**Kick-off memo: wheeled humanoid reception robot**

A rental firm hires out greeters by the day to trade fairs, showrooms and hotels. It wants a human-shaped robot on wheels that survives weekly van trips, strange floors and visitors who lean on it. We plan 300 a year.

**What it does**
- It turns its face at least 40° to each side, speaks, and shows the firm's pages, which are laid out for a 10 inch landscape touch screen. The screen's middle is 1,000 to 1,350 mm above the floor.
- It leads visitors at 0.4 m/s or more, on a route set up that morning without building work, or steered by staff. It carries nothing.

**Limits**
- At most 1,700 mm high, 700 wide and 650 deep, for vans and 800 mm doors. At most 50 kg, for two people.
- Indoor hard floors, 6 mm sills, 1:12 ramps. It must stop short of stairs and people.
- 24 V, 45 W on average, 8 hours' running, recharged within 10 hours.

**Abuse**
- A short 150 N shove at the shoulders, 200 N on the emergency stop and 15 N on the screen do no damage.
- A steady 50 N push at shoulder height does not topple it.
- Van jolts of 3 g.
- The emergency stop works without software, and with one contact failed.

**Service**
- One person can roll a dead unit away.
- Battery and fuses are changed from outside, with the robot standing. Depot staff have hand tools only.

**Money and shop**
Build cost is to stay under US$3,500, with US$60,000 for all tooling. We make display figures and equipment in small series. We have no room for glass-fibre lay-up, and painted surfaces must go through our own booth.

## Design

**What a day's hire asks of the base**

My mass target is 37 kg, but adding up the pieces gives nearer 41.6 kg. I therefore size the base for 41.6 kg, or 408 N. A 1:12 ramp asks 408 × sin 4.8° = 34 N of pull. At the foot of that ramp the floor falls about 7 mm below a line through the front and rear wheels. The hard case is a 1.5 m figure that people push at shoulder height.

**Four castors to stand on, two wheels to drive**

Two drive wheels with two castors behind is the cheapest base. With the centre of mass 8 mm behind a central axle, a push of 408 × 8 / 1,260 = 2.6 N would tip it forward. Moving the axle 165 mm forward cures that, but the back of the hem then swings through a radius of about 450 mm when the robot turns on the spot.

So the body stands on four unsprung swivel castors, with the drive wheels between them. If the drive wheels were unsprung too, they would hang clear at the foot of a ramp. Sprung castors would let the tall figure rock. Instead, each drive wheel hangs on a welded 4 mm steel rocker, pivoted 110 mm behind the axle. It swings 4° each way, so the wheel moves 110 × sin 4° = 7.7 mm up or down.

A 13.4 N/mm spring, compressed 4.5 mm, gives 60 N at 48 mm from the pivot. That puts 26 N on the tyre, and the drive's own weight brings it to 61 N. The pivot is 52 mm up, so pulling forward unloads the tyres. At a friction of 0.6 the pair grips with 0.6 × 122 / (1 + 0.6 × 52/110) = 57 N. At the foot of the ramp the springs relax and about 40 N is left, against 34 N needed. That is thin.

Each 60 W motor with a 50:1 gearhead gives 7.5 N m, or 100 N at a 75 mm wheel radius. The tyres slip long before that, so torque does not set the motor's size. The gearhead's own bearings carry the wheel, which saves an axle. At 60 rpm a 150 mm wheel runs at 0.47 m/s.

**A spine that takes the shove**

Plastic shells would creep if they carried the upper body. A welded mast does it instead: two 25 × 25 × 2 mm steel tubes on a folded foot, bolted to a 5 mm chassis plate. A 150 N shove at 1,260 mm bends the tubes most at the lowest tray holes, 256 mm up. That is 150 × 1,004 = 151,000 N mm over about 1,980 mm³, or 76 MPa against 235 MPa yield.

The smooth shells give a van crew nothing to lift by. So a steel bar, 16 mm thick and 800 mm long, goes through holes in hips and mast 660 mm up, below the arms, and one person takes each end. With the hands 300 mm from the middle, half the weight bends it by 204 × 225 = 45,900 N mm over 402 mm³, or 114 MPa, where mild steel yields at 235. The heavy base hangs below it. A shove bends the tubes less at these holes than at the tray's: 150 × 600 = 90,000 N mm. A wide washer and a spring pin outside each hip keep the bar from sliding when one end is held higher. The bar weighs 1.3 kg and stays in the van; the model has its holes, but not yet the bar, washers and pins.

The hip holes leave the bar 5 mm all round. The waist allows the shells 15 mm of growth or shortfall, which is 15 × 629 / 1,306 = 7 mm at this height. These holes are therefore routed at a trial fit, in line with the mast's. Damp later moves them by some 4 mm.

Ten nylon skids under the chassis rim hang 9 mm above the floor and catch the robot when it heels. I estimate that a steady push of 62 N tips it in the worst direction. Another 8 kg of ballast would raise that by about a fifth, but would use up the 50 kg allowance, so I leave it out.

**A seamless figure without lay-up**

Injection tools for shells this large would not fit the US$60,000, and a hollow chest with arms would have to be split. Formed panels would leave seams along the arms. I choose rotationally moulded PA6 with a 4 mm wall: skirt, hips, chest and head, each in one piece, with openings routed and the surface painted.

Such shells vary in size and swell with damp. The hips therefore slide 26 mm up into the chest with 2 mm of play. The hem is held by shoulder screws in radial slots.

The arms are one with the chest. Moving arms would add motors and joints at the places people grab, and the brief asks for no handling.

**Only the head turns**

A motor directly under the neck would block the leads. A stepper 58.6 mm behind the axis drives a hollow spindle by belt, 20 to 60 teeth. The spindle runs in two 6902 bearings, 25 mm apart. The head is about 1.3 kg. Taking 0.013 kg m² and reaching 45°/s in 0.2 s needs 0.05 N m, and the drive gives 0.8 N m. A flag trips the home switch and meets two posts just past 45° each way. With so small an angle the two head leads simply twist in the 9 mm bore, with no slip ring.

**Seeing the route, the feet and the stairs**

A scanning laser would add cost and need a slot round the skirt. I use a sensor for magnetic tape, which staff lay in the morning. Four ultrasonic sensors look forward from the knees and two look back. A low infrared sensor watches for feet in front.

Eight floor sensors look out at 45° from beside the castors. They see the floor about 280 mm out from the middle. At the worst slant of the edge, 38° from square to the robot's path, they lead the tread of a trailing castor by 267 − 199 = 68 mm square to the edge, or 68 / cos 38° = 86 mm of travel. Going forward the robot stops in about 69 mm, including 50 ms of delay. In reverse the tyres unload under braking, and full speed would need 104 mm. Reverse is therefore held to 0.25 m/s, which needs 35 mm. Down a 1:12 ramp, braking falls from 102 to 68 N and full speed needs 91 mm, so the controller holds forward speed to 0.42 m/s, which needs 75 mm. Reversing down it leaves 57 − 34 = 23 N, and 0.25 m/s then needs 69 mm.

**Power and a stop without the processor**

8 h × 45 W = 360 Wh, which is all that a 24 V, 15 Ah pack holds when new. I therefore use 20 Ah: aged to 80%, it still holds 384 Wh. Its 28 cells lie in a case 88 mm wide, and the cradle, 92 mm wide, fits between the mast tubes, which stand 100 mm apart. The nuts for its strap lie only 6 mm from its sides, so their holes are drilled after bending. A 2.5 A charger refills it in about 8 hours through a 4 A fuse, as a 3 A one is too tight for hours at 2.5 A. Each contact of the stop button feeds its own 30 A relay, and the two relays lie in series in the motor supply. Either contact alone also applies the spring brakes, which give 0.1 × 50 = 5 N m at each wheel. A knob on the lower rear hatch releases both brakes by cable.

Screwed clips hold the base leads away from the tyres. The upper leads climb behind the mast.

**Made in hundreds, mended at the depot**

At 300 a year, brackets, decks, trays and hatches are laser cut and bent, and hubs are turned from bar. None needs its own mould. The one injection tool is for the small smoked eye window.

The chassis is built first with floor sensors, drives and castors, then the mast and the board tray. Skirt, hips, neck unit, chest and head go on from above. The head lifts off after one screw and two plugs behind the upper hatch, and wheels and castors come out from below. The battery slides out through a rear door that also reaches the two fuses beside it. The controller, with its own small fuses, is behind the lower hatch.

**Verdict against the memo**

- Face 45° each way; screen middle at 1,206 mm; 10 inch landscape screen: met. Speech comes from a 15 W speaker behind the skirt's grille; whether it carries in a noisy hall is to be tested.
- Speed 0.42 m/s, against 0.4 asked: to be confirmed by braking on a ramp, since it rests on an assumed friction of 0.6. Route by tape: met.
- About 1,500 high, 600 wide over the hoses and 555 deep: met. Mass 37 to 42 kg: met by estimate. Two people lift it by the bar through hips and mast, which holds by calculation.
- 1:12 ramp: to be tested, with little grip to spare at its foot. The castors' rolling resistance comes on top of the 34 N, and the stronger wheel springs must cover it too. The front skids reach about 100 mm ahead of the castors' treads, where the ramp has risen 100 / 12 = 8.3 mm of their 9 mm clearance. How far the castors' rubber gives has to be worked out, and the skids raised if they would touch, as long as the robot still withstands the steady 50 N push.
- 6 mm sill: wheel travel is enough, but starting against a square edge is missed. The front castors carry about 158 N and need 0.85 × 158 = 135 N to climb, against 57 N of grip. Crossing with a run-up is to be tested. Stronger wheel springs must shift load from castors to tyres; how much, without tipping sooner, has to be worked out.
- Stairs: met by calculation on a level floor, to be tested on ramps. People: missed, as there is no contact bumper to back up the distance sensors, which are themselves to be tested. A pressure-sensitive edge round the hem must cut the motors and apply the brakes, as the stop button does. The 650 mm limit leaves it 650 − 555 = 95 mm, front and back together, less than the 75 and 69 mm of stops on a ramp, so its depth and its force on a leg are to be worked out.
- 24 V: met. 45 W average: to be tested. 8 hours: met by calculation at that average with a new battery: 480 Wh against 360. Aged to 80%, its 384 Wh is too close to call, so a discharge test must set when it is replaced. Recharge in 8 hours: met by calculation.
- 150 N shove: the mast tubes hold at 76 MPa; the mast foot, neck posts and shells are to be tested. Held steadily, 150 N would topple it.
- 200 N on the stop: missed. A short blow is to be tested; held steadily, 200 N too would topple the robot. The button must move onto a shoulder, facing up on a bracket from the mast, so that a push runs down inside the skids. The chest goes on from above and its waist is only 230 mm wide, so how the bracket gets in after it, and how the button clears the turning head, has to be worked out. The model that follows lacks the shoulder button, the pressure-sensitive edge and the stronger wheel springs, and each of them holds up its release. 3 g jolts: to be tested. 15 N on the screen: to be tested for damage; it lifts no castor below an estimated 34 N.
- Steady 50 N push: met on a level floor by estimate at 62 N, to be tested. On a 1:12 ramp it is missed if the centre of mass lies more than (62 − 50) × 1,260 × 12 / 408 = 445 mm up, so that height must be added up from the pieces before release, and the 8 kg of ballast fitted if it is too great.
- Stop without software and with one failed contact: met by the circuit, to be tested.
- Rolling a dead unit: about 30 N by estimate, to be tested. Battery and fuses from outside, hand tools only: met.
- US$3,500 and US$60,000: not costed. Prices for the bought and made parts, painting and assembly, the four shell moulds and the window's tool must be gathered before release. The moulded shells, fixed arms, tape sensor and cut sheet parts serve them.
- No lay-up, own paint booth: met.

design.py (build123d, millimetres) builds the pieces and their assembly, and ends with product, the parts list, where each made piece names the folder of its shop programs. Its other words: bodies: what moves as one, the first standing still; joins: how the copies of a body hold; joints: a tree, each at 0 in the pose drawn; flexible: thin and springy; stops: copies that meet at the end of a range; couples: gears, screws, belts and cables; rolls: how it runs on the floor; springs: their two ends; cables: drawn only; order: each copy with the way it comes from, and how far; show: about six seconds of the product at work; along: threaded on before the wire is fixed; yearly: how many are made in a year; spec: the ratings, loads, sizes and flows of such a product; drives: what moves each axis. Part 1 of 4:

FILE: design.py
"""Wheeled humanoid reception robot: two drive wheels, four castors, a turning head, arms moulded in one with the chest."""
import functools
import math
from bisect import bisect

from build123d import *


# ---------------------------------------------------------------- shells
WALL = 4
EDGE = 8  # radius where a shell turns into its flat end
RIVET_HEAD_T = 1  # each shell stands on the heads of its rivet nuts
FLOOR_Z, KNEE_Z, WAIST_Z, HIP_TOP, COLLAR_Z, HEAD_PLATE_Z = 30, 518, 1054, 1080, 1311, 1321
HEM_Z, THIGH_Z, CHIN_Z = FLOOR_Z + RIVET_HEAD_T, KNEE_Z + RIVET_HEAD_T, HEAD_PLATE_Z + RIVET_HEAD_T
# Rows: height, half width, front, back, fullness (2 is an ellipse), depth of the groove between the legs
SKIRT = [(30, 290, 269, 282, 2.08, 0), (60, 288, 272, 280, 2.08, 0), (100, 281, 271, 270, 2.05, 0), (130, 271, 261, 254, 2.1, 0),
         (165, 251, 231, 222, 2.15, 0), (205, 225, 186, 181, 2.3, 0), (245, 206, 147, 146, 2.5, 0), (290, 197, 117, 120, 2.8, 4),
         (340, 195, 102, 106, 3.1, 36), (420, 192, 98, 99, 3.3, 52), (490, 185, 97, 95, 3.3, 56), (518, 180, 95, 93, 3.3, 56)]
THIGHS = [(518, 168, 84, 85, 3.1, 50), (580, 174, 93, 98, 3.1, 53), (660, 179, 103, 110, 3, 55), (730, 175, 106, 113, 2.9, 50),
          (800, 161, 106, 110, 2.8, 40)]
# The hips end in a parallel sleeve that slides in the chest: the waist takes 15 of growth or shortfall in the shells
SLEEVE, SLEEVE_PLAY = (113, 84, 101, 2.6, 0), 2
HIPS = [(690, 182, 88, 117, 2.8, 0), (735, 178, 107, 118, 2.8, 0), (770, 172, 115, 119, 2.8, 0), (810, 167, 118, 120, 2.7, 0),
        (850, 158, 116, 119, 2.6, 0), (890, 137, 106, 113, 2.6, 0), (930, 116, 93, 106, 2.6, 0), (970, 110, 87, 102, 2.6, 0),
        (1010, 112, 85, 101, 2.6, 0), (1036, *SLEEVE), (HIP_TOP, *SLEEVE)]
TORSO = [(980, 114, 88, 105, 2.6, 0), (1020, 117, 90, 107, 2.6, 0), (1054, 121, 92, 109, 2.6, 0), (1085, 129, 95, 109, 2.7, 0),
         (1115, 142, 98, 108, 2.7, 0), (1150, 163, 92, 107, 2.5, 0), (1200, 172, 80, 106, 2.4, 0), (1260, 172, 76, 102, 2.3, 0),
         (1340, 172, 74, 98, 2.5, 0)]
GROOVE_HALF, GROOVE_ROOT = 105, 14
CROTCH_Z, HIP_LINE_Z, KNEE_SEAM = 696, 800, 3
# Rows of the arms: height, inner side, outer side, front, back
POD = [(737, 225, 235, -92, -80), (740, 219, 240, -99, -71), (747, 213, 246, -105, -60), (762, 203, 254, -111, -43), (800, 183, 265, -114, -14),
       (850, 170, 269, -104, 5), (900, 168, 264, -86, 13), (945, 174, 250, -63, 14), (968, 179, 240, -50, 12), (974, 180, 238, -47, 11)]
POD_SCOOP, POD_SCOOP_Z, POD_SCOOP_HALF, POD_RIB = 4, 870, (52, 100), (24, 4)  # the dished oval outside each pod: depth, middle, half size in degrees and height; the rib along it, in degrees
CUFF = [(974, 0), (977.5, 0.8), (981, 1.1), (984, 0.7), (987, -0.5)]  # the bead at the elbow: height, and how far it stands out from the pod's top
ARM = [(990, 182, 236, -44, 9), (1040, 181, 237, -37, 17), (1100, 180, 240, -35, 25), (1150, 175, 244, -39, 35),
       (1200, 158, 251, -46, 45), (1250, 140, 258, -50, 51), (1340, 120, 262, -53, 54)]
ARMPIT = (167, 1122)  # the chest's sections fan out from here
SHOULDER_LINE = [(-60, 1320), (0, 1321), (60, 1320), (125, 1313), (165, 1307), (200, 1299), (235, 1286), (275, 1260)]
SHOULDER_BLEND = 60
RIDGE_RISE, RIDGE_HALF, RIDGE_X, RIDGE_Z = 4, (20, 9), (130, 175), (1192, 1222)  # the ridge over each shoulder; it grows from the first of each pair to the second
ARMPIT_BLEND = [(1000, 20), (1080, 22), (1140, 31), (1200, 52), (1340, 56)]  # height, size of the fillet between arm and torso
SCREEN = (248, 176, 13)
SCREEN_TILT = 10
SCREEN_POD = [(-90, 138, 78, 2.3), (-50, 134, 84, 3), (-20, 128, 87, 4.6), (15, 123, 86, 7)]  # out from the screen's seat, half width, half height, fullness
SCREEN_SEAT = Plane((0, -95, 1204), x_dir=(1, 0, 0), z_dir=(0, -math.cos(math.radians(SCREEN_TILT)), math.sin(math.radians(SCREEN_TILT))))
HEAD_Z, HEAD_HALF, HEAD_FRONT, HEAD_BACK, HEAD_UP, HEAD_DOWN, HEAD_FULL = 1398, 122, 97, 108, 96, 105, 2.25
CROWN_RISE = 3
CROWN_EDGE = [(0, 77), (15, 75), (30, 69), (45, 57), (60, 45), (75, 38), (90, 35), (120, 39), (150, 54), (180, 62)]  # bearing from the face, angle from the top
# Bosses: middle of the flat face, elevation of its axis, radius of the face, slope of the side, height, radius of the cap, of its rounded edge and of the blend at its foot
ANKLE_BOSS = ((230, 0, 231), 15, 28, 35, 34, 23, 9, 6)
SHOULDER_BOSS = ((266, 3, 1238), 0, 19, 20, 30, 14, 5, 0)
POD_BOSS = ((276, -56, 835), 0, 13, 35, 22, 11, 3, 6)
EAR_BOSS = ((141, 0, HEAD_Z), 0, 45, 18, 46, 42, 0, 8)
# Flat pads for the rear hatches: middle of the face, tilt, width, height, slopes of sides, top and bottom, depth
DOOR_PAD = ((0, 203, 193), 42, 210, 190, (25, 45, 10), 40)
LOW_PAD = ((0, 116, 397), 5, 220, 180, (35, 25, 25), 34)
HIGH_PAD = ((0, 112, 1170), 0, 160, 140, (40, 40, 40), 36)
PAD_CORNER, PAD_BLEND, PAD_RIM, PAD_SCREW_IN, OPENING_CORNER = 25, 6, 20, 11, 16
GUIDE_PLAY, KNEE_PLAY, LOOM_WINDOW = 3, 10, (92, 62)  # the mast guides the top of the hips and is free at the knees; the looms pass behind it
KNEE_PINS = [(side * 120, -40) for side in (1, -1)]
KNEE_SCREWS = [(side * x, y) for side in (1, -1) for x, y in ((70, 58), (120, 50))]  # just inside the lower hatch
CHIN_OPENING = (124, 90, 20)
GRILLE_Z, GRILLE_HOLE, GRILLE_RINGS = 245, 3, [(0, 1), (16, 8), (32, 16), (46, 22), (57, 24)]  # radius, holes
SONAR_Z, SONAR_BEARINGS, SONAR_D, SONAR_FACE_D, SONAR_L = 501, (-49, -30, 30, 49), 18, 22, 16
REAR_SONAR_Z, REAR_SONAR_BEARINGS = 105, (-150, 150)
CAP_STEM, CAP_STEM_L, CAP_RIM, GLUE_PLAY = 8, 5, 1.5, 0.1
EAR_HOLE, EAR_DISC_T, EAR_SPIGOT_L = 50, 3, 3
EAR_RING_D, EAR_RING_BORE, EAR_RING_T, EAR_RING_EDGE = 2 * EAR_BOSS[2], 2 * (EAR_BOSS[5] + 2 * GLUE_PLAY), 3, 2
EYE_Z, EYE_X, EYE_HALF, EYE_BRIDGE, EYE_FILLET = 1382, 48, (32, 28), 14, 8
WINDOW_T, WINDOW_LAP, WINDOW_RIB, WINDOW_GLUE = 2, 3, 1.4, 0.2
MIC_Z, MIC_D, MIC_L = 1349, 6, 2.7
HOSE_D, HOSE_WALL, HOSE_IN = 13, 2, 14
HOSE_WAY = [(249, 5, 1188), (284, -4, 1135), (294, -13, 1072), (282, -26, 1000), (249, -34, 948)]
HOSE_ENDS = Vector(0.7, -0.08, -0.7).normalized(), Vector(0.7, 0.1, 0.7).normalized()  # the way it leaves shoulder and pod
SCREEN_CORNER, PICTURE, VESA, SCREEN_CABLE_HOLE = 11, (210, 126), 75, 24  # mount to VESA 75

# ---------------------------------------------------------------- fasteners
CLEAR = {3: 3.4, 4: 4.5, 5: 5.5, 6: 6.6}
PITCH = {3: 0.5, 4: 0.7, 5: 0.8, 6: 1}
SINK_D = 9.2  # for M4 to ISO 10642
CLINCH_HOLE, FRAME_NUT_HOLE, STANDOFF_HOLE, STANDOFF_L, INSERT_L = 5.4, 8.7, 4.2, 8, 6
# Blind rivet nuts: thread, hole, head, depth, length of thread
TUBE_NUT, SHELL_NUT, COVER_NUT = (5, 7, 10, 12, 5.5), (5, 7, 10, 14.5, 5.5), (4, 6, 9, 12.5, 5)
SHOULDER_D, SHOULDER_PLAY, SHOULDER_HEAD, SHOULDER_THREAD, SHOULDER_HOLE, PIN_HOLE = 7, 0.2, 14, 16, 7.5, 9  # M5 shoulder screws hold the shells and leave them free to swell

# ---------------------------------------------------------------- running gear
CHASSIS_T, PLATE_T, SHEET_T, TRAY_T = 5, 4, 3, 2
CHASSIS_R, CHASSIS_FLAT, CHASSIS_Y, CHASSIS_Z = 268, 24, 6, FLOOR_Z - CHASSIS_T  # two half rounds, CHASSIS_FLAT apart
HEM_OPENING_R, HEM_LUG_R, HEM_SCREW_R, HEM_SLIDE, HEM_BEARINGS = 264, 25, 250, 5, (0, 68, 112, 180, -112, -68)
# A drop sensor stands on either side of each castor, and looks out under the hem at the floor at the skirt's edge; both its lenses see past the hem, through a notch in the chassis
DROP, DROP_PITCH, DROP_HOLE_IN, DROP_R, DROP_Z, DROP_SLANT, DROP_NOTCH = (11, 31, 20), 25, 4, 236, 44, 45, (12, 68)
DROP_BEARINGS = [side * bearing for side in (1, -1) for bearing in (19, 57, 161, 123)]
DROP_FOOT, DROP_FOOT_SCREWS = (4, 49, 12), [(-2.5, 31), (-2.5, 44)]  # of its bracket: from and to, inward of the lens, and height
DROP_CHEEK = [(DROP_FOOT[0], 7), (30, 7), (30, DROP_FOOT[2]), (-2, 32), (-12, 32), (-12, 23)]
SKID, SKID_FLOOR, SKID_R = (20, 16), 7, 248  # anti-tip skids under the chassis's rim, clear of the floor
SKID_BEARINGS = [side * bearing for side in (1, -1) for bearing in (13, 49, 90, 131, 167)]
TRACK_SENSOR, TRACK_PITCH, TRACK_Y, TRACK_Z, SENSOR_FLANGE = (90, 22, 22), 104, -112, 20, 2
TOE_SENSOR, TOE_PITCH, TOE_Y, TOE_Z = (24, 14, 24), 38, -216, 14  # it looks ahead under the hem, for feet and other low things
WHEEL_D, WHEEL_W, TRACK, WHEEL_WEB, WHEEL_SCREW_R = 150, 40, 380, 5, 21
AXLE_Z = WHEEL_D / 2
WHEEL_SLOT, WHEEL_SLOT_X = (76, 156), 203  # a wheel slides off its hub and drops out through it
GEAR_X, GEAR_SIDE, GEAR_L, GEAR_OFFSET, GEAR_PILOT, GEAR_CIRCLE, MOTOR_L = 156, 80, 46, 15, 34, 94, 100
GEAR_HOLES = [(GEAR_CIRCLE / 2 * math.cos(math.radians(a)), GEAR_OFFSET + GEAR_CIRCLE / 2 * math.sin(math.radians(a))) for a in range(45, 360, 90)]
SHAFT_D, SHAFT_SHOULDER, SHAFT_L, KEY, KEY_L, KEY_AT, KEY_SEAT = 12, 6, 33, 4, 20, 20, 2.5  # h7 shaft in an H7 hub, key to DIN 6885
HUB_FLANGE_D, HUB_FLANGE_T, HUB_D, HUB_L, HUB_KEYWAY, HUB_WASHER_T = 56, 10, 26, 28, 7.8, 2
CASTOR_X, CASTOR_Y, CASTOR_H, CASTOR_D, CASTOR_W, CASTOR_TRAIL = 135, 171, 70, 50, 20, 23
CASTOR_PLATE, CASTOR_PLATE_T, CASTOR_PITCH, CASTOR_RACE, CASTOR_RACE_H, CASTOR_HUB, CASTOR_ROOM = 60, 2, 48, 40, 8, 25, 104
CASTORS = [(side * CASTOR_X, CHASSIS_Y + end * CASTOR_Y) for end in (-1, 1) for side in (1, -1)]
CASTOR_SCREWS = [[(x + i * CASTOR_PITCH / 2, y + j * CASTOR_PITCH / 2) for x, y in pair for i in (1, -1) for j in (1, -1)] for pair in (CASTORS[:2], CASTORS[2:])]
DECK_Z = CASTOR_H + PLATE_T
DECK_OUTLINE = [(202, -128), (202, -150), (170, -199)]  # the front deck; the rear one is the same piece, turned round
DECK_HOLES = [(side * x, y) for side in (1, -1) for x, y in ((40, -186), (192, -138))]
DECK_POSTS = DECK_HOLES + [(x, 2 * CHASSIS_Y - y) for x, y in DECK_HOLES]
# The body stands on its four castors. Each drive wheel hangs on a rocker, which a spring presses to the floor
PIVOT_Y, PIVOT_Z, PIVOT_D, PIVOT_BLOCK, PIVOT_SCREW_X, ROCKER_SWING = 110, 52, 8, (80, 20, 32), 25, 4
BUSH_D, BUSH_L, BUSH_FLANGE, BUSH_FLANGE_T = 10, 10, 15, 1
EAR_IN, EAR_W, EAR_DROP = PIVOT_BLOCK[0] / 2 + BUSH_FLANGE_T + 0.5, 26, 34
CLIP_GROOVE, CLIP_T, CLIP_SLOT = 6, 0.7, 0.8  # to DIN 6799
CLIP_X = EAR_IN + PLATE_T + 0.6
PIN_L, PIVOT_X, PIVOT_HOLE = 100, GEAR_X - EAR_IN, PIVOT_D + 0.1
ROCKER_END, BRACKET_CORNER = 129, 4
ROCKER_OUTLINE = [(GEAR_X, 46), (GEAR_X, ROCKER_END), (80, ROCKER_END), (80, 90), (92, 90), (104, 46)]
BRACKET_OUTLINE = [(-44, 47), (50, 38), (ROCKER_END, 38), (ROCKER_END, 82), (44, 136), (-44, 136)]
# 13.4 N/mm, 60 N as fitted; with the drive's own weight, 61 N on each tyre
SPRING_X, SPRING_Y, SPRING_D, SPRING_WIRE, SPRING_COILS, SPRING_FREE, SPRING_L, SPRING_SLOT = 135, 62, 22, 2.5, 4, 34.5, 30, (15, 11)
# The swing ends with the rocker on the shoulder of the spring's post, or with the gearhead on a rubber buffer
POST_STEM_D, POST_STEM_L, POST_GUIDE_D, POST_HEAD_D, POST_HEAD_T, POST_THREAD, TOMMY_HOLE = 10, 48, 16, 24, 8, 13, 4
POST_SEAT = DECK_Z + SPRING_L - FLOOR_Z
# Hand release of each brake: the cable's sheath stops in a lug on the motor, and its wire pulls the lever
LEVER_R, LEVER_RISE, LEVER_EYE, LEVER_T, LEVER_AT, LUG_AT, BOWDEN_D = 51, 30, 9, 3, 138, 112, 5
ENCODER_D, ENCODER_L = 60, 14
BUFFER, BUFFERS = (20, 16.8, 10), [(side * 130, -24) for side in (1, -1)]

# ---------------------------------------------------------------- mast and electrics
FOOT_W, FOOT_SPAN, FOOT_H, FOOT_FLANGE = 168, 120, 118, 27
FOOT_SCREWS = [(side * 60, end * 76) for side in (1, -1) for end in (1, -1)]
TUBE, TUBE_WALL, TUBE_CORNER, MAST_X, MAST_Z, MAST_TOP = 25, 2, 3, 62.5, FLOOR_Z + FOOT_H, 1262
GUSSET, GUSSET_TOE = (38, 70), 6
BATTERY, BATTERY_FRONT, BATTERY_PAD, BATTERY_PLAY = (88, 200, 85), -64, 3, 1  # it slides out backward between the tubes
STRAP_T, CRADLE_WALL, CRADLE_HALF, LIP_W, LIP_L = 1.5, 74, 84, 66, 16
BATTERY_Z, BATTERY_BACK = MAST_Z + STRAP_T, BATTERY_FRONT + BATTERY[1]
STRAP_Y, STRAP_Z, STRAP_BAR, LIP_Z = BATTERY_BACK + BATTERY_PAD, 208, (120, 26), BATTERY_Z + BATTERY[2] + BATTERY_PLAY / 2
STRAP_SCREWS = [(side * 52, STRAP_Z) for side in (1, -1)]
BATTERY_PLUG, BATTERY_PLUG_Z, HEAD_PLUG, HEAD_PLUG_X, PLUG_GRIP = (24, 10, 18), 176, (7, 3.4, 8), 10, 0.04  # each stands half its length in its socket
RUNG_Z, VENT_HOLE = (560, 960), 4
CARRY_Z, CARRY_HOLE, CARRY_SHELL_HOLE = 660, 16.5, 26  # two people lift the robot by a 16 mm steel bar through hips and mast; the shell's holes are routed at a trial fit, in line with the mast's, to stay clear of it
TRAY_Y, MAST_SIDE = TUBE / 2 + RIVET_HEAD_T, MAST_X + TUBE / 2 + RIVET_HEAD_T  # on the rivet nuts' heads
LOOM_CLIP, LOOM_CLIP_WALL, LOOM_PITCH = (42, 20, 11), 2, 5
# Screwed P-clips hold the leads of the base away from wheels and castors: their bores, band, and where their leads run
SMALL_P, MIDDLE_P, LARGE_P, P_BAND, P_GAP, P_REACH = 3, 7, 10, (10, 1.2), 0.2, 8
OUTER_P_AT, INNER_P_AT, ROCKER_P_AT, FOOT_P_AT, TRAY_P_AT = (176, -158), (70, -142), (100, 84), (76, 116), (56, 296)
BOARD_TRAY, BOARD_TRAY_Z, TRAY_FLANGE, BOARD_TRAY_BOLTS = (300, 250), 369, 16, (256, 482)
COMPUTER_TRAY, COMPUTER_Z, COMPUTER_TRAY_BOLTS = (150, 120), 1155, (1105, 1205)
PCB_T = 1.6
CONTROLLER, CONTROLLER_Z, CONTROLLER_SCREWS = (170, 110), 417, [(i * 80, j * 50) for i in (1, 0, -1) for j in (1, -1)]
# Sockets on the controller, in its own plane; only those of like sensors or like drivers take the same plug
SOCKETS = {"stop": (-58, 47), "link": (-38, 48), "home": (-24, 48), "release": (-12, 48), "stepper": (45, 48), "charge": (32, -8),
           "sonar 1": (78, 36), "sonar 2": (78, 20), "sonar 5": (78, 4), "drop 5": (78, -11), "drop 6": (78, -24), "drop 7": (60, 15), "drop 8": (60, 2), "toe": (78, -37),
           "sonar 4": (-78, 36), "sonar 3": (-78, 20), "sonar 6": (-78, 4), "drop 1": (-78, -11), "drop 2": (-78, -24), "drop 3": (-60, 15), "drop 4": (-60, 2), "track": (-78, -37),
           "driver 1": (-62, -48), "brake 1": (-46, -48), "supply": (-33, -47), "coils": (-15, -48), "motor rail": (18, -47), "brake 2": (46, -48), "driver 2": (62, -48)}
COMPUTER, COMPUTER_PITCH, COMPUTER_SOCKET = (100, 72), (92, 64), (14, 12, 7)
# Bought modules: width, length, height, pitch of the two screws; and where they lie, on the board tray and beside the battery
DRIVER, CONVERTER, AMPLIFIER, RELAY, FUSE = (62, 96, 28, 86), (74, 96, 30, 86), (44, 76, 18, 66), (28, 54, 26, 44), (20, 56, 20, 46)
TRAY_MODULES = [(size, x, TRAY_Y + TRAY_T, z) for size, x, z in ((DRIVER, 105, 300), (DRIVER, -105, 300), (CONVERTER, 0, 300), (AMPLIFIER, -118, 410), (RELAY, 115, 385), (RELAY, 115, 450))]
FUSES = [(FUSE, side * 72, STRAP_Y, 188) for side in (1, -1)]
MODULES, MODULE_FLANGE = TRAY_MODULES + FUSES, 2
MODULE_SCREWS, FUSE_SCREWS = [[(x, z + end * size[3] / 2) for size, x, _, z in some for end in (1, -1)] for some in (TRAY_MODULES, FUSES)]
HATCH_IN, VENT, VENT_PITCH = 3, (60, 4), 10
SWITCH_AT, SWITCH_HOLE, CHARGE_AT, CHARGE_HOLE, STOP_AT, STOP_HOLE = (-45, 25), 23, (45, 25), 16.2, (0, 20), 22.3
RELEASE_AT, RELEASE_CASE, RELEASE_BUSH, RELEASE_KNOB = (0, -10), (40, 24), (16, 8), (32, 16)  # a quarter turn frees both brakes; diameters and lengths
SPEAKER_D, SPEAKER_CUT, SPEAKER_PITCH, SPEAKER_DEEP, SPEAKER_FLANGE = 102, 93, 81.5, 37, 1
CUP_D, CUP_WALL, CUP_DEPTH, CUP_FLOOR = 132, 4, 28, 6

# ---------------------------------------------------------------- neck and head
NECK_POST_L, NECK_POST_R = 30, 46
NECK, COLLAR_BACKING = (170, 128), (150, 92)  # the chest's top is clamped between the collar plate and its backing
NECK_Z = COLLAR_Z - WALL - TRAY_T - NECK_POST_L  # top of the neck plate
NECK_POSTS = [(NECK_POST_R * math.sin(math.radians(a)), -NECK_POST_R * math.cos(math.radians(a))) for a in (62, 135, -135, -62)]
NECK_OUTLINE = [(24, -50), (60, -24), (60, 24), (26, 83)]
NECK_TAB_W, NECK_TAB_DROP, NECK_BOLTS, NECK_HOLE = 36, 62, (1226, 1248), 25
BEARING_D, BEARING_BORE, BEARING_W, BEARING_RING = 28, 15, 7, 19.2  # 6902; its k5 and H7 seats are drawn at their nominal sizes
HOUSING_D, HOUSING_FLANGE_D, HOUSING_FLANGE_T, HOUSING_DEPTH, HOUSING_FLOOR, HOUSING_SCREW_R = 38, 58, 6, 32, 3, 24
SPACER_L, SPACER_PLAY = 17.9, 0.1
BEARING_Z = [NECK_Z - SHEET_T - HOUSING_DEPTH + k * (BEARING_W + SPACER_L) for k in (0, 1)]
SPINDLE_Z, SPINDLE_L, SPINDLE_BORE, SPINDLE_FLAT, SPINDLE_PLAY = 1236, 110, 9, 6.5, 0.03
CIRCLIP_GROOVE, CIRCLIP_T, CIRCLIP_SLOT = 14.3, 1, 1.1  # to DIN 471
BELT_PITCH, BELT_W, BELT_LAND, BELT_BACK, PULLEY_TEETH, BELT_CENTRES = 2, 6, 0.25, 0.38, (60, 20), 58.6
PULLEY_Z, PULLEY_HUB_L, PULLEY_L, PULLEY_HUB_D = NECK_Z + 4, 7, 16, (28, 16)
FLAG_Z, FLAG_T, FLAG_REACH, FLAG_W, FLAG_EYE, FLAG_PLAY = PULLEY_Z + PULLEY_L, 6, 52, 10, 28, 0.15
CIRCLIP_Z = [BEARING_Z[0] - CIRCLIP_T, BEARING_Z[1] + BEARING_W, FLAG_Z + FLAG_T + 0.1]
STEPPER, STEPPER_L, STEPPER_PITCH, STEPPER_PILOT, STEPPER_SHAFT, STEPPER_SHAFT_L = 42.3, 48, 31, 22, 5, 24  # NEMA 17
STEPPER_IN, STEPPER_OUT = 5, 1  # it slides in to let the belt over the pulley's flange, and out to tighten it
HOME_Y, HOME_PITCH, HOME_H = -40, 26, 18
HEAD_RANGE = 45
HEAD_SCREWS, COLLAR_HOLE = [(74, 0), (0, 55), (-74, 0), (0, -55)], 22
HEAD_HUB_FLANGE_D, HEAD_HUB_FLANGE_T, HEAD_HUB_D, HEAD_HUB_L, HEAD_HUB_SCREW_R = 46, 6, 28, 30, 18.5
HEAD_HUB_BORE, LOCK_SCREW_Z, LOCK_SCREW_L, LOCK_HOLE = 10, 1339, 80, 9.5  # the head of the lock screw lies in the back of the shell
CAMERA_X, CAMERA_Y, CAMERA, CAMERA_PITCH = 40, -43, (36, 36, 14), 24  # it looks through the left eye
CAMERA_BRACKET, CAMERA_ARM = (30, 116, 19), (52, 34)  # width, height, foot; reach, height
CAMERA_FOOT_SCREWS = [(side * 8, -30) for side in (1, -1)]
LIGHT, LIGHT_Z, LIGHT_PITCH = (64, 24), 1424, 18


def between(a, b, steps):
    return [a + (b - a) * k / steps for k in range(steps + 1)]


def row_at(rows, z):
    """The sizes at z, on smooth curves through the rows."""
    z = min(max(z, rows[0][0]), rows[-1][0])
    k = min(bisect([r[0] for r in rows], z), len(rows) - 1)
    before, a, b, after = rows[max(k - 2, 0)], rows[k - 1], rows[k], rows[min(k + 1, len(rows) - 1)]
    step = b[0] - a[0]
    t = (z - a[0]) / step
    return [(1 + 2 * t) * (1 - t) ** 2 * p + t * t * (3 - 2 * t) * q
            + step * t * (1 - t) * ((1 - t) * (q - o) / (b[0] - before[0]) - t * (r - p) / (after[0] - a[0]))
            for o, p, q, r in zip(before[1:], a[1:], b[1:], after[1:])]


def bearings(count, crowd=0.0):
    """Angles round a section from its front; crowd gathers them at front and back."""
    return [t - crowd * math.sin(2 * t) for t in between(0, 2 * math.pi, count)[:-1]]


def on_body(rows, z, bearing, inset=0.0):
    """The point of the body's skin at that height and bearing."""
    half, front, back, full, groove = row_at(rows, z)
    s, c = math.sin(bearing), math.cos(bearing)
    reach = (abs(s) ** full + abs(c) ** full) ** (-1 / full)
    x, y = (half - inset) * reach * s, -((front if c > 0 else back) - inset) * reach * c
    if c > 0:
        y += max(groove, 0) * max(1 - (math.hypot(x, GROOVE_ROOT) - GROOVE_ROOT) / GROOVE_HALF, 0) ** 2.6
    return Vector(x, y, z)


def rounded_end(rows, z, way, round_about):
    """Sections of the radius from a flat end at z into the wall."""
    return [[on_body(rows, z + way * EDGE * (1 - math.cos(a)), t, EDGE * (1 - math.sin(a))) for t in round_about] for a in between(0, math.pi / 2, 3)]


def inset_sections(sections, wall):
    """The sections of the room inside a wall of even thickness; both ends are flat and level."""
    count, last = len(sections[0]), len(sections) - 1
    inward = 1 if sum(p.cross(q).Z for p, q in zip(sections[0], sections[0][1:] + sections[0][:1])) * (sections[1][0].Z - sections[0][0].Z) > 0 else -1
    ends = {0: Vector(0, 0, math.copysign(1, sections[1][0].Z - sections[0][0].Z)), last: Vector(0, 0, math.copysign(1, sections[-2][0].Z - sections[-1][0].Z))}
    room = []
    for k, ring in enumerate(sections):
        room.append([])
        for i, p in enumerate(ring):
            along = (ring[(i + 1) % count] - p).normalized() + (p - ring[i - 1]).normalized()
            a = (p - sections[k - 1][i]).cross(along).normalized() * inward if k else ends[0]
            b = (sections[k + 1][i] - p).cross(along).normalized() * inward if k < last else ends[last]
            room[-1].append(p + (a + b) * (wall / (1 + a.dot(b))))
    return room


def outline(ring):
    """A section as a wire: its back half and its front half, which meet at the mould's parting."""
    quarter = len(ring) // 4
    halves = ring[quarter:3 * quarter + 1], ring[3 * quarter:] + ring[:quarter + 1]
    return Wire([Edge.make_spline(half, parameters=list(range(len(half)))) for half in halves])


def lofted(sections, creases, wall=0.0):
    """A solid through the sections, smooth from crease to crease. With wall: the room inside it."""
    wires = [outline(ring) for ring in (inset_sections(sections, wall) if wall else sections)]
    stops = [0, *creases, len(wires) - 1]
    faces = [f for a, b in zip(stops, stops[1:]) for f in Shell.make_loft(wires[a:b + 1]).faces()]
    solid = Solid(Shell([Face(wires[0]), *faces, Face(wires[-1])]))
    return solid if solid.volume > 0 else Solid(solid.wrapped.Complemented())


def boss_face(boss, side):
    (x, y, z), rise = boss[:2]
    return Plane((side * x, y, z), x_dir=(0, side, 0), z_dir=(side * math.cos(math.radians(rise)), 0, math.sin(math.radians(rise))))


def pad_face(pad):
    return Plane(pad[0], x_dir=(-1, 0, 0), z_dir=(0, math.cos(math.radians(pad[1])), math.sin(math.radians(pad[1]))))


def cone_body(face, radius, slope, height, edge, wall):
    """A conical boss behind its flat face. With wall: the room inside it."""
    slope = math.radians(slope)
    top = radius - wall * (1 - math.sin(slope)) / math.cos(slope)
    cone = Solid.make_cone(top + height * math.tan(slope), top, height)
    if edge > wall:
        cone = cone.fillet(edge - wall, cone.edges().group_by(Axis.Z)[-1])
    return face.offset(-wall - height).location * Rot(0, 0, 50) * cone


def with_bosses(body, boss, wall):
    """The body with that boss on each side, blended into its skin."""
    cones = [cone_body(boss_face(boss, side), *boss[2:5], boss[6], wall) for side in (1, -1)]
    joined = body.fuse(*cones).solid()
    flanks = joined.faces().filter_by(GeomType.CONE)
    feet = []
    for side in (1, -1):
        face = boss_face(boss, side)
        flank = min(flanks, key=lambda f: (f.center() - face.origin).length)
        feet += flank.edges().filter_by(GeomType.BSPLINE)
    return joined.fillet(boss[7] + wall, feet) if boss[7] else joined


def pad_body(pad, wall):
    with BuildPart(mode=Mode.PRIVATE) as body:
        for depth in (0, pad[5]):
            side, top, bottom = [depth * math.tan(a) - wall * (1 - math.sin(a)) / math.cos(a) for a in map(math.radians, pad[4])]
            with BuildSketch(pad_face(pad).offset(-wall - depth)), Locations((0, (top - bottom) / 2)):
                RectangleRounded(pad[2] + 2 * side, pad[3] + top + bottom, PAD_CORNER + side)
        loft()
    return body.part


def with_pad(body, pad, wall):
    """The body with that pad, blended into its back."""
    joined = body.fuse(pad_body(pad, wall)).solid()
    back = max((f for f in joined.faces() if f.center().Y > 0 and f.geom_type != GeomType.PLANE), key=lambda f: f.area)
    return joined.fillet(PAD_BLEND + wall, min(back.inner_wires(), key=lambda foot: abs(foot.bounding_box().center().Z - pad[0][2])).edges())


@functools.cache
def skirt_sections():
    about = bearings(56, 0.33)
    middle = [[on_body(SKIRT, z, t) for t in about] for z in between(HEM_Z + EDGE, KNEE_Z - EDGE, 26)[1:-1]]
    return rounded_end(SKIRT, HEM_Z, 1, about) + middle + rounded_end(SKIRT, KNEE_Z, -1, about)[::-1]


@functools.cache
def skirt_body(wall=0):
    sections = skirt_sections()
    with BuildPart(mode=Mode.PRIVATE) as body:
        bell = with_bosses(lofted(sections, (3, len(sections) - 4), wall), ANKLE_BOSS, wall)
        add(with_pad(with_pad(bell, LOW_PAD, wall), DOOR_PAD, wall))
    return body.part


@functools.cache
def hip_body(wall=0):
    about = bearings(56, 0.33)
    line, foot = [], []  # the V of the hip line, and the foot of the step under it
    for t in about:
        across = min((math.hypot(on_body(HIPS, HIP_LINE_Z, t).X, GROOVE_ROOT) - GROOVE_ROOT) / (row_at(HIPS, HIP_LINE_Z)[0] - GROOVE_ROOT), 1)
        line.append(HIP_LINE_Z - (HIP_LINE_Z - CROTCH_Z) * (1 - across) ** 1.2)
        foot.append(line[-1] - 3 - 0.6 * (on_body(HIPS, line[-1], t) - on_body(THIGHS, line[-1], t)).length)
    knee = [[on_body(THIGHS, THIGH_Z + up, t, KNEE_SEAM - up) for t in about] for up in (0, KNEE_SEAM)]
    thighs = [[on_body(THIGHS, THIGH_Z + f * (z - THIGH_Z), t) for t, z in zip(about, foot)] for f in between(0, 1, 8)[1:]]
    hips = [[on_body(HIPS, z + f * (HIP_TOP - EDGE - z), t) for t, z in zip(about, line)] for f in between(0, 1, 17)[:-1]]
    sections = knee + thighs + hips + rounded_end(HIPS, HIP_TOP, -1, about)[::-1]
    return lofted(sections, (1, len(thighs) + 1, len(thighs) + 2, len(sections) - 4), wall)


def blend(a, b, radius):
    """The nearer of two faces, with a fillet between them."""
    return min(a, b) - max(radius - abs(a - b), 0) ** 2 / (4 * radius)


def off_oval(x, y, half_x, half_y, full):
    """How far a point lies outside an oval."""
    reach = (abs(x / half_x) ** full + abs(y / half_y) ** full) ** (1 / full) + 1e-9
    lean = math.hypot((abs(x / half_x) / reach) ** (full - 1) / half_x, (abs(y / half_y) / reach) ** (full - 1) / half_y) + 1e-9
    return (reach - 1) / lean


def ramp(value, start, end):
    """Rises smoothly from 0 at start to 1 at end."""
    t = min(max((value - start) / (end - start), 0), 1)
    return t * t * (3 - 2 * t)


def off_chest(x, y, z):
    """How far a point lies outside the right half of the chest: torso, arm, shoulder line with its ridge and screen pod, filleted to each other."""
    half, front, back, full, _ = row_at(TORSO, z)
    inner, outer, arm_front, arm_back = row_at(ARM, z)
    torso = -blend(-off_oval(x, y, half, back if y > 0 else front, full), z - TORSO[0][0], 50)
    arm = off_oval(x - (inner + outer) / 2, y - (arm_front + arm_back) / 2, (outer - inner) / 2, (arm_back - arm_front) / 2, 2.2)
    trunk = blend(torso, arm, row_at(ARMPIT_BLEND, z)[0])
    trunk = -blend(-trunk, row_at(SHOULDER_LINE, x)[0] - z, SHOULDER_BLEND)
    trunk -= RIDGE_RISE * ramp(abs(y), *RIDGE_HALF) * ramp(x, *RIDGE_X) * ramp(z, *RIDGE_Z)
    tilt = math.radians(SCREEN_TILT)
    up = (y - SCREEN_SEAT.origin.Y) * math.sin(tilt) + (z - SCREEN_SEAT.origin.Z) * math.cos(tilt)
    out = (z - SCREEN_SEAT.origin.Z) * math.sin(tilt) - (y - SCREEN_SEAT.origin.Y) * math.cos(tilt)
    pod = -blend(-off_oval(x, up, *row_at(SCREEN_POD, out)), min(12 - out, out - SCREEN_POD[0][0]), 24)
    return blend(trunk, pod, 36)


def chest_section(start, end, about):
    """The section through the line from start to end (x, z), square to the parting."""
    (x0, z0), (x1, z1) = start, end
    ring = []
    for t in about:
        step = ((x1 - x0) / 2 * math.sin(t), -min(math.dist(start, end) / 2, 85) * math.cos(t), (z1 - z0) / 2 * math.sin(t))
        middle_y = sum(row_at(ARM, (z0 + z1) / 2)[2:]) / 2
        at = lambda f: ((x0 + x1) / 2 + f * step[0], middle_y + f * step[1], (z0 + z1) / 2 + f * step[2])
        near = far = 0.3
        while off_chest(*at(far)) < 0:
            near, far = far, far + 0.1
        for _ in range(12):
            near, far = (near, (near + far) / 2) if off_chest(*at((near + far) / 2)) > 0 else ((near + far) / 2, far)
        ring.append(Vector(*at((near + far) / 2)))
    return ring


def on_pod(z, bearing, proud):
    """The point of a pod's skin at that height and bearing."""
    inner, outer, front, back = row_at(POD, z)
    aside = abs(math.degrees(bearing) - 90)
    oval = ((aside / POD_SCOOP_HALF[0]) ** 3 + abs((z - POD_SCOOP_Z) / POD_SCOOP_HALF[1]) ** 3) ** (1 / 3)
    proud -= POD_SCOOP * ramp(oval, 1, 0.8) * (1 - ramp(aside, *POD_RIB) / 2)
    return Vector((inner + outer) / 2 + ((outer - inner) / 2 + proud) * math.sin(bearing), (front + back) / 2 - ((back - front) / 2 + proud) * math.cos(bearing), z)


# Lines of the chest's sections between armpit and middle: x and z below, x at the collar
CHEST_CUTS = [(167, 1144, 167), (162, 1141, 144), (152, 1130, 126), (138, 1102, 111), (126, 1068, 97), (117, 1035, 84), (108, 1003, 70), (85, 985, 53), (48, 980, 29), (0, 980, 0)]


@functools.cache
def chest_sections():
    about = bearings(80, -0.1)
    heights = [(z, 0) for z in (*(r[0] for r in POD[:3]), 755, 764, 773, 782, 791, *between(800, 960, 10), 968)] + CUFF
    pod = [[on_pod(z, t, proud) for t in about] for z, proud in heights]
    lines = [((row_at(ARM, z)[0], z), (row_at(ARM, z)[1], z)) for z in between(ARM[0][0], ARMPIT[1] - 16, 7)]
    for t in between(0, 1, 16)[:-1]:
        c, s = math.cos(math.pi / 2 * t * (1.4 - 0.4 * t)), math.sin(math.pi / 2 * t * (1.4 - 0.4 * t))
        near, far = 12 + 10 * s ** 2, ((c / 76) ** 3 + (s / (COLLAR_Z - ARMPIT[1])) ** 3) ** (-1 / 3)
        lines.append(tuple((ARMPIT[0] + r * c, ARMPIT[1] + r * s) for r in (near, far)))
    cuts = [(k, *cut) for k, cut in enumerate(CHEST_CUTS)]
    for k in between(0, len(cuts) - 1, 27):
        x, z, top = row_at(cuts, k)
        lines.append(((x, z), (top, COLLAR_Z)))
    right = pod + [chest_section(*line, about) for line in lines]
    return right + [[Vector(-p.X, p.Y, p.Z) for p in ring] for ring in right[-2::-1]], len(pod)


@functools.cache
def chest_body(wall=0):
    sections, pod = chest_sections()
    trunk = lofted(sections, (pod - len(CUFF), pod, len(sections) - pod - 1, len(sections) - pod - 1 + len(CUFF)), wall)
    with BuildPart(mode=Mode.PRIVATE) as body:
        add(with_bosses(with_bosses(trunk, SHOULDER_BOSS, wall), POD_BOSS, wall))
        with Locations((0, 0, WAIST_Z + wall)):
            Box(2 * row_at(TORSO, WAIST_Z)[0] + 40, 300, 100, align=(Align.CENTER, Align.CENTER, Align.MAX), mode=Mode.SUBTRACT)
        with Locations((0, 0, COLLAR_Z - wall)):
            Box(500, 300, 40, align=(Align.CENTER, Align.CENTER, Align.MIN), mode=Mode.SUBTRACT)
        with Locations(SCREEN_SEAT.offset(-wall)):
            Box(SCREEN[0] + 40, SCREEN[1] + 40, 40, align=(Align.CENTER, Align.CENTER, Align.MIN), mode=Mode.SUBTRACT)
        add(pad_body(HIGH_PAD, wall))
    return body.part


def on_head(bearing, down, rise=0.0):
    """The point of the head's skin at that bearing and angle from the top."""
    way = Vector(math.sin(down) * math.sin(bearing), -math.sin(down) * math.cos(bearing), math.cos(down))
    halves = (HEAD_HALF, HEAD_BACK if way.Y > 0 else HEAD_FRONT, HEAD_UP if way.Z > 0 else HEAD_DOWN)
    return Vector(0, 0, HEAD_Z) + way * (sum(abs(w / h) ** HEAD_FULL for w, h in zip(way, halves)) ** (-1 / HEAD_FULL) + rise)


@functools.cache
def head_ball(wall=0):
    about, crown_rows = bearings(48), [(-a, b) for a, b in CROWN_EDGE[:0:-1]] + CROWN_EDGE + [(360 - a, b) for a, b in CROWN_EDGE[-2::-1]]
    edge = [math.radians(row_at(crown_rows, math.degrees(t))[0]) for t in about]
    chin = [min((math.radians(a / 4) for a in range(480, 640)), key=lambda a: abs(on_head(t, a).Z - CHIN_Z)) for t in about]
    level = lambda ring, z: [Vector(p.X, p.Y, z) for p in ring]
    step = math.radians(2.2)
    crown = [[on_head(t, f * (f * e + (1 - f) * min(edge)), CROWN_RISE) for t, e in zip(about, edge)] for f in between(0.06, 1, 9)]
    sides = [[on_head(t, e + step + f * (c - e - step)) for t, e, c in zip(about, edge, chin)] for f in between(0, 1, 14)]
    sections = [level(crown[0], HEAD_Z + HEAD_UP + CROWN_RISE), *crown[1:], *sides[:-1], level(sides[-1], CHIN_Z)][::-1]
    return lofted(sections, (len(sides) - 1, len(sides)), wall)


@functools.cache
def head_body(wall=0):
    return with_bosses(head_ball(wall), EAR_BOSS, wall)


# ---------------------------------------------------------------- places
UP = (Align.CENTER, Align.CENTER, Align.MIN)
DOWN = (Align.CENTER, Align.CENTER, Align.MAX)


def ring_of(radius, count, start=0):
    return [(radius * math.cos(math.radians(start + k * 360 / count)), radius * math.sin(math.radians(start + k * 360 / count))) for k in range(count)]


def corners(width, height):
    return [(i * width / 2, j * height / 2) for i in (1, -1) for j in (1, -1)]


def mirrored(half):
    return half + [(-x, y) for x, y in half[::-1]]


def facing(origin, way):
    """A plane whose z points that way and whose y points upward."""
    return Plane(origin, x_dir=Vector(0, 0, 1).cross(Vector(way)), z_dir=way)


def skirt_face(z, bearing):
    """The plane that touches the skirt there."""
    t = math.radians(bearing)
    round_it, up_it = on_body(SKIRT, z, t + 0.01) - on_body(SKIRT, z, t - 0.01), on_body(SKIRT, z + 2, t) - on_body(SKIRT, z - 2, t)
    return facing(on_body(SKIRT, z, t), round_it.cross(up_it).normalized())


def on_chassis(radius, bearing, z=0):
    """A level plane that far out along the chassis's round ends; its y points inward."""
    s, c = round(math.sin(math.radians(bearing)), 9), math.cos(math.radians(bearing))
    return Plane((radius * s + CHASSIS_FLAT / 2 * ((s > 0) - (s < 0)), CHASSIS_Y - radius * c, z), x_dir=(c, s, 0), z_dir=(0, 0, 1))


def spots(faces, points=((0, 0),)):
    """Those points of each level face, as seen from above."""
    return [tuple(face.from_local_coords((x, y, 0)))[:2] for face in faces for x, y in points]


def pad_screws(pad):
    return corners(pad[2] - 2 * PAD_SCREW_IN, pad[3] - 2 * PAD_CORNER - 2 * PAD_SCREW_IN)


GRILLE = skirt_face(GRILLE_Z, 0)
GRILLE_HOLES = [p for radius, count in GRILLE_RINGS for p in ring_of(radius, count, 90)]
SONARS = [skirt_face(SONAR_Z, bearing) for bearing in SONAR_BEARINGS] + [skirt_face(REAR_SONAR_Z, bearing) for bearing in REAR_SONAR_BEARINGS]
MOUTH = facing(min((on_head(0, math.radians(a / 10)) for a in range(900, 1400)), key=lambda p: abs(p.Z - MIC_Z)), (0, -math.cos(math.radians(20)), -math.sin(math.radians(20))))
HOSE_MOUTHS = [facing((side * p[0], p[1], p[2]), (side * way.X, way.Y, way.Z)) for side in (1, -1) for p, way in zip((HOSE_WAY[0], HOSE_WAY[-1]), HOSE_ENDS)]
LOCK_SCREW_WAY = facing((0, SPINDLE_FLAT + LOCK_SCREW_L, LOCK_SCREW_Z), (0, 1, 0))
HEAD_HUB_SCREWS, HOUSING_SCREWS = ring_of(HEAD_HUB_SCREW_R, 3, 30), ring_of(HOUSING_SCREW_R, 3, 30)
STEPPER_SCREWS = [(x, BELT_CENTRES + y) for x, y in corners(STEPPER_PITCH, STEPPER_PITCH)]
HEAD_PLUGS = [(side * HEAD_PLUG_X, (COMPUTER[1] - COMPUTER_SOCKET[1]) / 2) for side in (1, -1)]
HOME_SCREWS = [(side * HOME_PITCH / 2, HOME_Y) for side in (1, -1)]
PIVOT_SCREWS = [(side * PIVOT_X + end * PIVOT_SCREW_X, PIVOT_Y) for side in (1, -1) for end in (1, -1)]
HEM_SLOTS = [on_chassis(HEM_SCREW_R, bearing) for bearing in HEM_BEARINGS]
HEM_SCREWS = spots(HEM_SLOTS)
DROPS = [on_chassis(DROP_R, bearing, FLOOR_Z) for bearing in DROP_BEARINGS]
SENSOR_SCREWS = spots(DROPS, DROP_FOOT_SCREWS) + [(side * pitch / 2, y) for pitch, y in ((TRACK_PITCH, TRACK_Y), (TOE_PITCH, TOE_Y)) for side in (1, -1)]
DROP_LENS = Location((0, 0, DROP_Z - FLOOR_Z), (-DROP_SLANT, 0, 0))
DROP_HOLES = [Location((-DROP[0] / 2, end * DROP_PITCH / 2, DROP_HOLE_IN), (0, -90, 0)) for end in (1, -1)]
CHEEK_HOLES = [tuple((DROP_LENS * hole).position)[1:] for hole in DROP_HOLES]
SKIDS = spots([on_chassis(SKID_R, bearing) for bearing in SKID_BEARINGS])
SPRINGS = [(side * SPRING_X, SPRING_Y) for side in (1, -1)]


def p_clip_at(bore, origin, to_screw, up):
    """A P-clip's bore and seat; its leads run along the seat's y."""
    return bore, Plane(origin, x_dir=to_screw, z_dir=up)


def p_screw(clip, z=0.0):
    """The place of a P-clip's screw, z above its seat."""
    return clip[1].location * Pos(clip[0] / 2 + P_REACH, 0, z)


def p_holes(clips):
    return [tuple(p_screw(clip).position)[:2] for clip in clips]

def on_deck(point, side, end):
    return side * point[0], CHASSIS_Y + end * (CHASSIS_Y - point[1]), DECK_Z


QUARTERS = [(side, end) for end in (-1, 1) for side in (1, -1)]
OUTER_PS = {(side, end): p_clip_at(SMALL_P, on_deck(OUTER_P_AT, side, end), (0, end, 0), (0, 0, 1)) for side, end in QUARTERS}
INNER_PS = {(side, end): p_clip_at(MIDDLE_P, on_deck(INNER_P_AT, side, end), (-side, 0, 0), (0, 0, 1)) for side, end in QUARTERS}
FOOT_PS = {(side, end): p_clip_at(MIDDLE_P, (side * FOOT_P_AT[0], end * FOOT_SPAN / 2, FOOT_P_AT[1]), (-side, 0, 0), (0, end, 0)) for side, end in QUARTERS}
ROCKER_PS = {side: p_clip_at(MIDDLE_P, (side * ROCKER_P_AT[0], ROCKER_P_AT[1], DECK_Z), (side, 0, 0), (0, 0, 1)) for side in (1, -1)}
TRAY_PS = {side: p_clip_at(LARGE_P, (side * TRAY_P_AT[0], TRAY_Y + TRAY_T, TRAY_P_AT[1]), (-side, 0, 0), (0, 1, 0)) for side in (1, -1)}
P_CLIPS = [clip for some in (OUTER_PS, INNER_PS, FOOT_PS, ROCKER_PS, TRAY_PS) for clip in some.values()]
DECK_P_HOLES = p_holes([some[side, -1] for some in (OUTER_PS, INNER_PS) for side in (1, -1)])
TRAY_NUTS = MODULE_SCREWS + [tuple(p_screw(clip).position)[::2] for clip in TRAY_PS.values()]


# ---------------------------------------------------------------- shells
def opening(size):
    with BuildSketch(mode=Mode.PRIVATE) as sketch:
        RectangleRounded(*size)
    return sketch.sketch


def pad_opening(pad):
    return opening((pad[2] - 2 * PAD_RIM, pad[3] - 2 * PAD_RIM, OPENING_CORNER))


def hem_opening():
    with BuildSketch(mode=Mode.PRIVATE) as sketch:
        with Locations((0, CHASSIS_Y)):
            SlotCenterToCenter(CHASSIS_FLAT, 2 * HEM_OPENING_R)
        with Locations(*[on_chassis(HEM_OPENING_R, bearing) for bearing in HEM_BEARINGS]), Locations(Rot(0, 0, -90)):
            Circle(HEM_LUG_R, mode=Mode.SUBTRACT)
        fillet(sketch.vertices().filter_by(lambda v: abs(v.Y - CHASSIS_Y) > 1), OPENING_CORNER)
    return sketch.sketch


def waist_opening():
    with BuildSketch(mode=Mode.PRIVATE) as sketch:
        with BuildLine():
            Spline([tuple(on_body(HIPS, HIP_TOP, t, -SLEEVE_PLAY))[:2] for t in bearings(48)], periodic=True)
        make_face()
    return sketch.sketch


def wall_holes(face, d, points=((0, 0),), reach=WALL + 2):
    """Drills that pass through a shell's wall at those points of the face."""
    return [face.location * Pos(x, y, -reach) * Solid.make_cylinder(d / 2, 2 * reach) for x, y in points]


def mast_opening(play):
    with BuildSketch(mode=Mode.PRIVATE) as sketch:
        Rectangle(2 * (MAST_X + play) + TUBE, TUBE + 2 * play)
        Rectangle(*LOOM_WINDOW, align=(Align.CENTER, Align.MIN))
        fillet(sketch.vertices(), TUBE_CORNER + play)
    return sketch.sketch


def wall_opening(face, sketch):
    return face.offset(-WALL - 1).location * Solid.extrude(sketch.face(), (0, 0, WALL + 2))


def make_skirt_shell():
    with BuildPart() as shell:
        add(skirt_body())
        add(skirt_body(WALL), mode=Mode.SUBTRACT)
        hem, knee, pads = Plane.XY.offset(HEM_Z + WALL), Plane.XY.offset(KNEE_Z), (LOW_PAD, DOOR_PAD)
        add([wall_opening(hem, hem_opening()), wall_opening(knee, mast_opening(KNEE_PLAY)), *[wall_opening(pad_face(pad), pad_opening(pad)) for pad in pads]], mode=Mode.SUBTRACT)
        add(wall_holes(hem.offset(-WALL / 2), SHELL_NUT[1], HEM_SCREWS, WALL) + wall_holes(knee, SHOULDER_HOLE, KNEE_SCREWS) + wall_holes(knee, PIN_HOLE, KNEE_PINS)
            + [h for pad in pads for h in wall_holes(pad_face(pad), COVER_NUT[1], pad_screws(pad))]
            + wall_holes(GRILLE, GRILLE_HOLE, GRILLE_HOLES, 18) + [h for face in SONARS for h in wall_holes(face, SONAR_D, reach=8)]
            + [h for side in (1, -1) for h in wall_holes(boss_face(ANKLE_BOSS, side), CAP_STEM)], mode=Mode.SUBTRACT)
    return shell.part


def make_hip_shell():
    with BuildPart() as shell:
        add(hip_body())
        add(hip_body(WALL), mode=Mode.SUBTRACT)
        knee = Plane.XY.offset(THIGH_Z + WALL)
        add([wall_opening(knee, mast_opening(KNEE_PLAY)), wall_opening(Plane.XY.offset(HIP_TOP), mast_opening(GUIDE_PLAY))]
            + wall_holes(knee, SHELL_NUT[1], KNEE_SCREWS + KNEE_PINS)
            + [h for side in (1, -1) for h in wall_holes(facing((side * row_at(THIGHS, CARRY_Z)[0], 0, CARRY_Z), (side, 0, 0)), CARRY_SHELL_HOLE, reach=12)], mode=Mode.SUBTRACT)
    return shell.part


def make_chest_shell():
    with BuildPart() as shell:
        add(chest_body())
        add(chest_body(WALL), mode=Mode.SUBTRACT)
        collar, pad = Plane.XY.offset(COLLAR_Z), pad_face(HIGH_PAD)
        add([wall_opening(Plane.XY.offset(WAIST_Z + WALL), waist_opening()), wall_opening(pad, pad_opening(HIGH_PAD))], mode=Mode.SUBTRACT)
        add(wall_holes(collar, COLLAR_HOLE) + wall_holes(collar, CLEAR[4], NECK_POSTS) + wall_holes(pad, COVER_NUT[1], pad_screws(HIGH_PAD))
            + wall_holes(SCREEN_SEAT, CLEAR[4], corners(VESA, VESA)) + wall_holes(SCREEN_SEAT, SCREEN_CABLE_HOLE)
            + [h for boss in (SHOULDER_BOSS, POD_BOSS) for side in (1, -1) for h in wall_holes(boss_face(boss, side), CAP_STEM)]
            + [h for mouth in HOSE_MOUTHS for h in wall_holes(mouth, HOSE_D, reach=HOSE_IN + 6)], mode=Mode.SUBTRACT)
    return shell.part


def goggles(less=0.0):
    """The eye window's outline, that much smaller all round."""
    with BuildSketch(mode=Mode.PRIVATE) as sketch:
        with GridLocations(2 * EYE_X, 0, 2, 1):
            Ellipse(EYE_HALF[0] - less, EYE_HALF[1] - less)
        Rectangle(2 * EYE_X, EYE_BRIDGE - 2 * less)
        fillet(sketch.vertices().filter_by(lambda v: abs(v.X) < EYE_X and abs(v.Y) > 1), EYE_FILLET + less)
    return sketch.sketch


def goggle_prism(less=0.0):
    return Solid.extrude((facing((0, -HEAD_FRONT / 2, EYE_Z), (0, -1, 0)) * goggles(less)).face(), (0, -HEAD_FRONT, 0))


def make_head_shell():
    with BuildPart() as shell:
        add(head_body())
        add(head_body(WALL), mode=Mode.SUBTRACT)
        chin = Plane.XY.offset(CHIN_Z + WALL)
        add(goggle_prism(WINDOW_LAP), mode=Mode.SUBTRACT)
        add([wall_opening(chin, opening(CHIN_OPENING))] + wall_holes(chin.offset(-WALL / 2), COVER_NUT[1], HEAD_SCREWS, WALL) + wall_holes(MOUTH, MIC_D + GLUE_PLAY)
            + wall_holes(LOCK_SCREW_WAY, LOCK_HOLE, reach=18) + [h for side in (1, -1) for h in wall_holes(boss_face(EAR_BOSS, side), EAR_HOLE)], mode=Mode.SUBTRACT)
    return shell.part


def window_rib():
    """Stands in the head's opening"""
    with BuildPart(mode=Mode.PRIVATE) as rib:
        add(goggle_prism(WINDOW_LAP + 0.3))
        add(goggle_prism(WINDOW_LAP + 0.3 + WINDOW_RIB), mode=Mode.SUBTRACT)
        add(head_ball(-WINDOW_T / 2), mode=Mode.INTERSECT)
        add(head_ball(WINDOW_T), mode=Mode.SUBTRACT)
    return rib.part


def make_eye_window():
    with BuildPart() as window:
        add(goggle_prism())
        add(head_ball(-WINDOW_GLUE - WINDOW_T), mode=Mode.INTERSECT)
        add(head_ball(-WINDOW_GLUE), mode=Mode.SUBTRACT)
        add(window_rib())
    return window.part


def cap_sizes(boss):
    """Radius, rim, rise of the dome, stem's radius and length."""
    if boss is EAR_BOSS:
        return boss[5], EAR_DISC_T, 1.5, (EAR_HOLE - 2 * GLUE_PLAY) / 2, EAR_SPIGOT_L
    return boss[5], CAP_RIM, round(boss[5] / 4), (CAP_STEM - GLUE_PLAY) / 2, CAP_STEM_L


def dome_radius(radius, rise):
    return (radius ** 2 + rise ** 2) / (2 * rise)


def domed_cap(boss):
    radius, rim, rise, stem, length = cap_sizes(boss)
    with BuildPart() as cap:
        with BuildSketch(Plane.XZ):
            with BuildLine():
                Polyline((0, rim + rise), (0, -length), (stem, -length), (stem, 0), (radius, 0), (radius, rim))
                RadiusArc((radius, rim), (0, rim + rise), -dome_radius(radius, rise))
            make_face()
        revolve(axis=Axis.Z)
    return cap.part


def make_ear_disc():
    return domed_cap(EAR_BOSS)


def make_ear_ring():
    with BuildPart() as ring:
        Cylinder(EAR_RING_D / 2, EAR_RING_T, align=UP)
        fillet(ring.edges().group_by(Axis.Z)[-1], EAR_RING_EDGE)
        Hole(EAR_RING_BORE / 2)
    return ring.part


def make_shoulder_cap():
    return domed_cap(SHOULDER_BOSS)


def make_pod_cap():
    return domed_cap(POD_BOSS)


def make_ankle_cap():
    return domed_cap(ANKLE_BOSS)


def make_left_hose():
    top, bottom = Vector(HOSE_WAY[0]), Vector(HOSE_WAY[-1])
    with BuildPart() as hose:
        with BuildLine() as way:
            Line(top - HOSE_ENDS[0] * HOSE_IN, top + HOSE_ENDS[0] * 8)
            Spline(top + HOSE_ENDS[0] * 8, *HOSE_WAY[1:-1], bottom + HOSE_ENDS[1] * 8, tangents=(HOSE_ENDS[0], -HOSE_ENDS[1]))
            Line(bottom + HOSE_ENDS[1] * 8, bottom - HOSE_ENDS[1] * HOSE_IN)
        with BuildSketch(HOSE_MOUTHS[0].offset(-HOSE_IN)):
            Circle((HOSE_D - GLUE_PLAY) / 2)
            Circle(HOSE_D / 2 - HOSE_WALL, mode=Mode.SUBTRACT)
        sweep(path=way.wire())
    return hose.part


def make_right_hose():
    with BuildPart() as hose:
        mirror(make_left_hose(), Plane.YZ)
    return hose.part


def hatch(pad, holes):
    with BuildPart() as panel:
        with BuildSketch():
            RectangleRounded(pad[2] - 2 * HATCH_IN, pad[3] - 2 * HATCH_IN, PAD_CORNER - HATCH_IN)
            with Locations(pad_screws(pad)):
                Circle(CLEAR[4] / 2, mode=Mode.SUBTRACT)
            for at, d in holes:
                with Locations(at):
                    Circle(d / 2, mode=Mode.SUBTRACT)
            with Locations((0, -pad[3] / 4)), GridLocations(0, VENT_PITCH, 1, 3):
                SlotOverall(*VENT, mode=Mode.SUBTRACT)
        extrude(amount=TRAY_T)
    return panel.part


def make_lower_hatch():
    return hatch(LOW_PAD, [(SWITCH_AT, SWITCH_HOLE), (CHARGE_AT, CHARGE_HOLE), (RELEASE_AT, CHARGE_HOLE)])


def make_upper_hatch():
    return hatch(HIGH_PAD, [(STOP_AT, STOP_HOLE)])


def make_battery_door():
    return hatch(DOOR_PAD, [])


def make_screen_plate():
    with BuildPart() as plate:
        with BuildSketch():
            RectangleRounded(VESA + 20, VESA + 20, 8)
            Circle(SCREEN_CABLE_HOLE / 2 + 2, mode=Mode.SUBTRACT)
            with GridLocations(VESA, VESA, 2, 2):
                Circle(CLEAR[4] / 2, mode=Mode.SUBTRACT)
        extrude(amount=TRAY_T)
    return plate.part


def make_speaker_cup():
    """Its rim follows the inside of the skirt."""
    with BuildPart() as cup:
        Cylinder(CUP_D / 2, CUP_DEPTH + 15, align=UP)
        with Locations((0, 0, CUP_FLOOR)):
            Cylinder(CUP_D / 2 - CUP_WALL, 2 * CUP_DEPTH, align=UP, mode=Mode.SUBTRACT)
        Hole(SPEAKER_CUT / 2)
        with GridLocations(SPEAKER_PITCH, SPEAKER_PITCH, 2, 2):
            Cylinder(2.5, 2 * CUP_FLOOR, mode=Mode.SUBTRACT)
        add(GRILLE.offset(-CUP_DEPTH).location.inverse() * skirt_body(WALL + WINDOW_GLUE), mode=Mode.INTERSECT)
    return cup.part
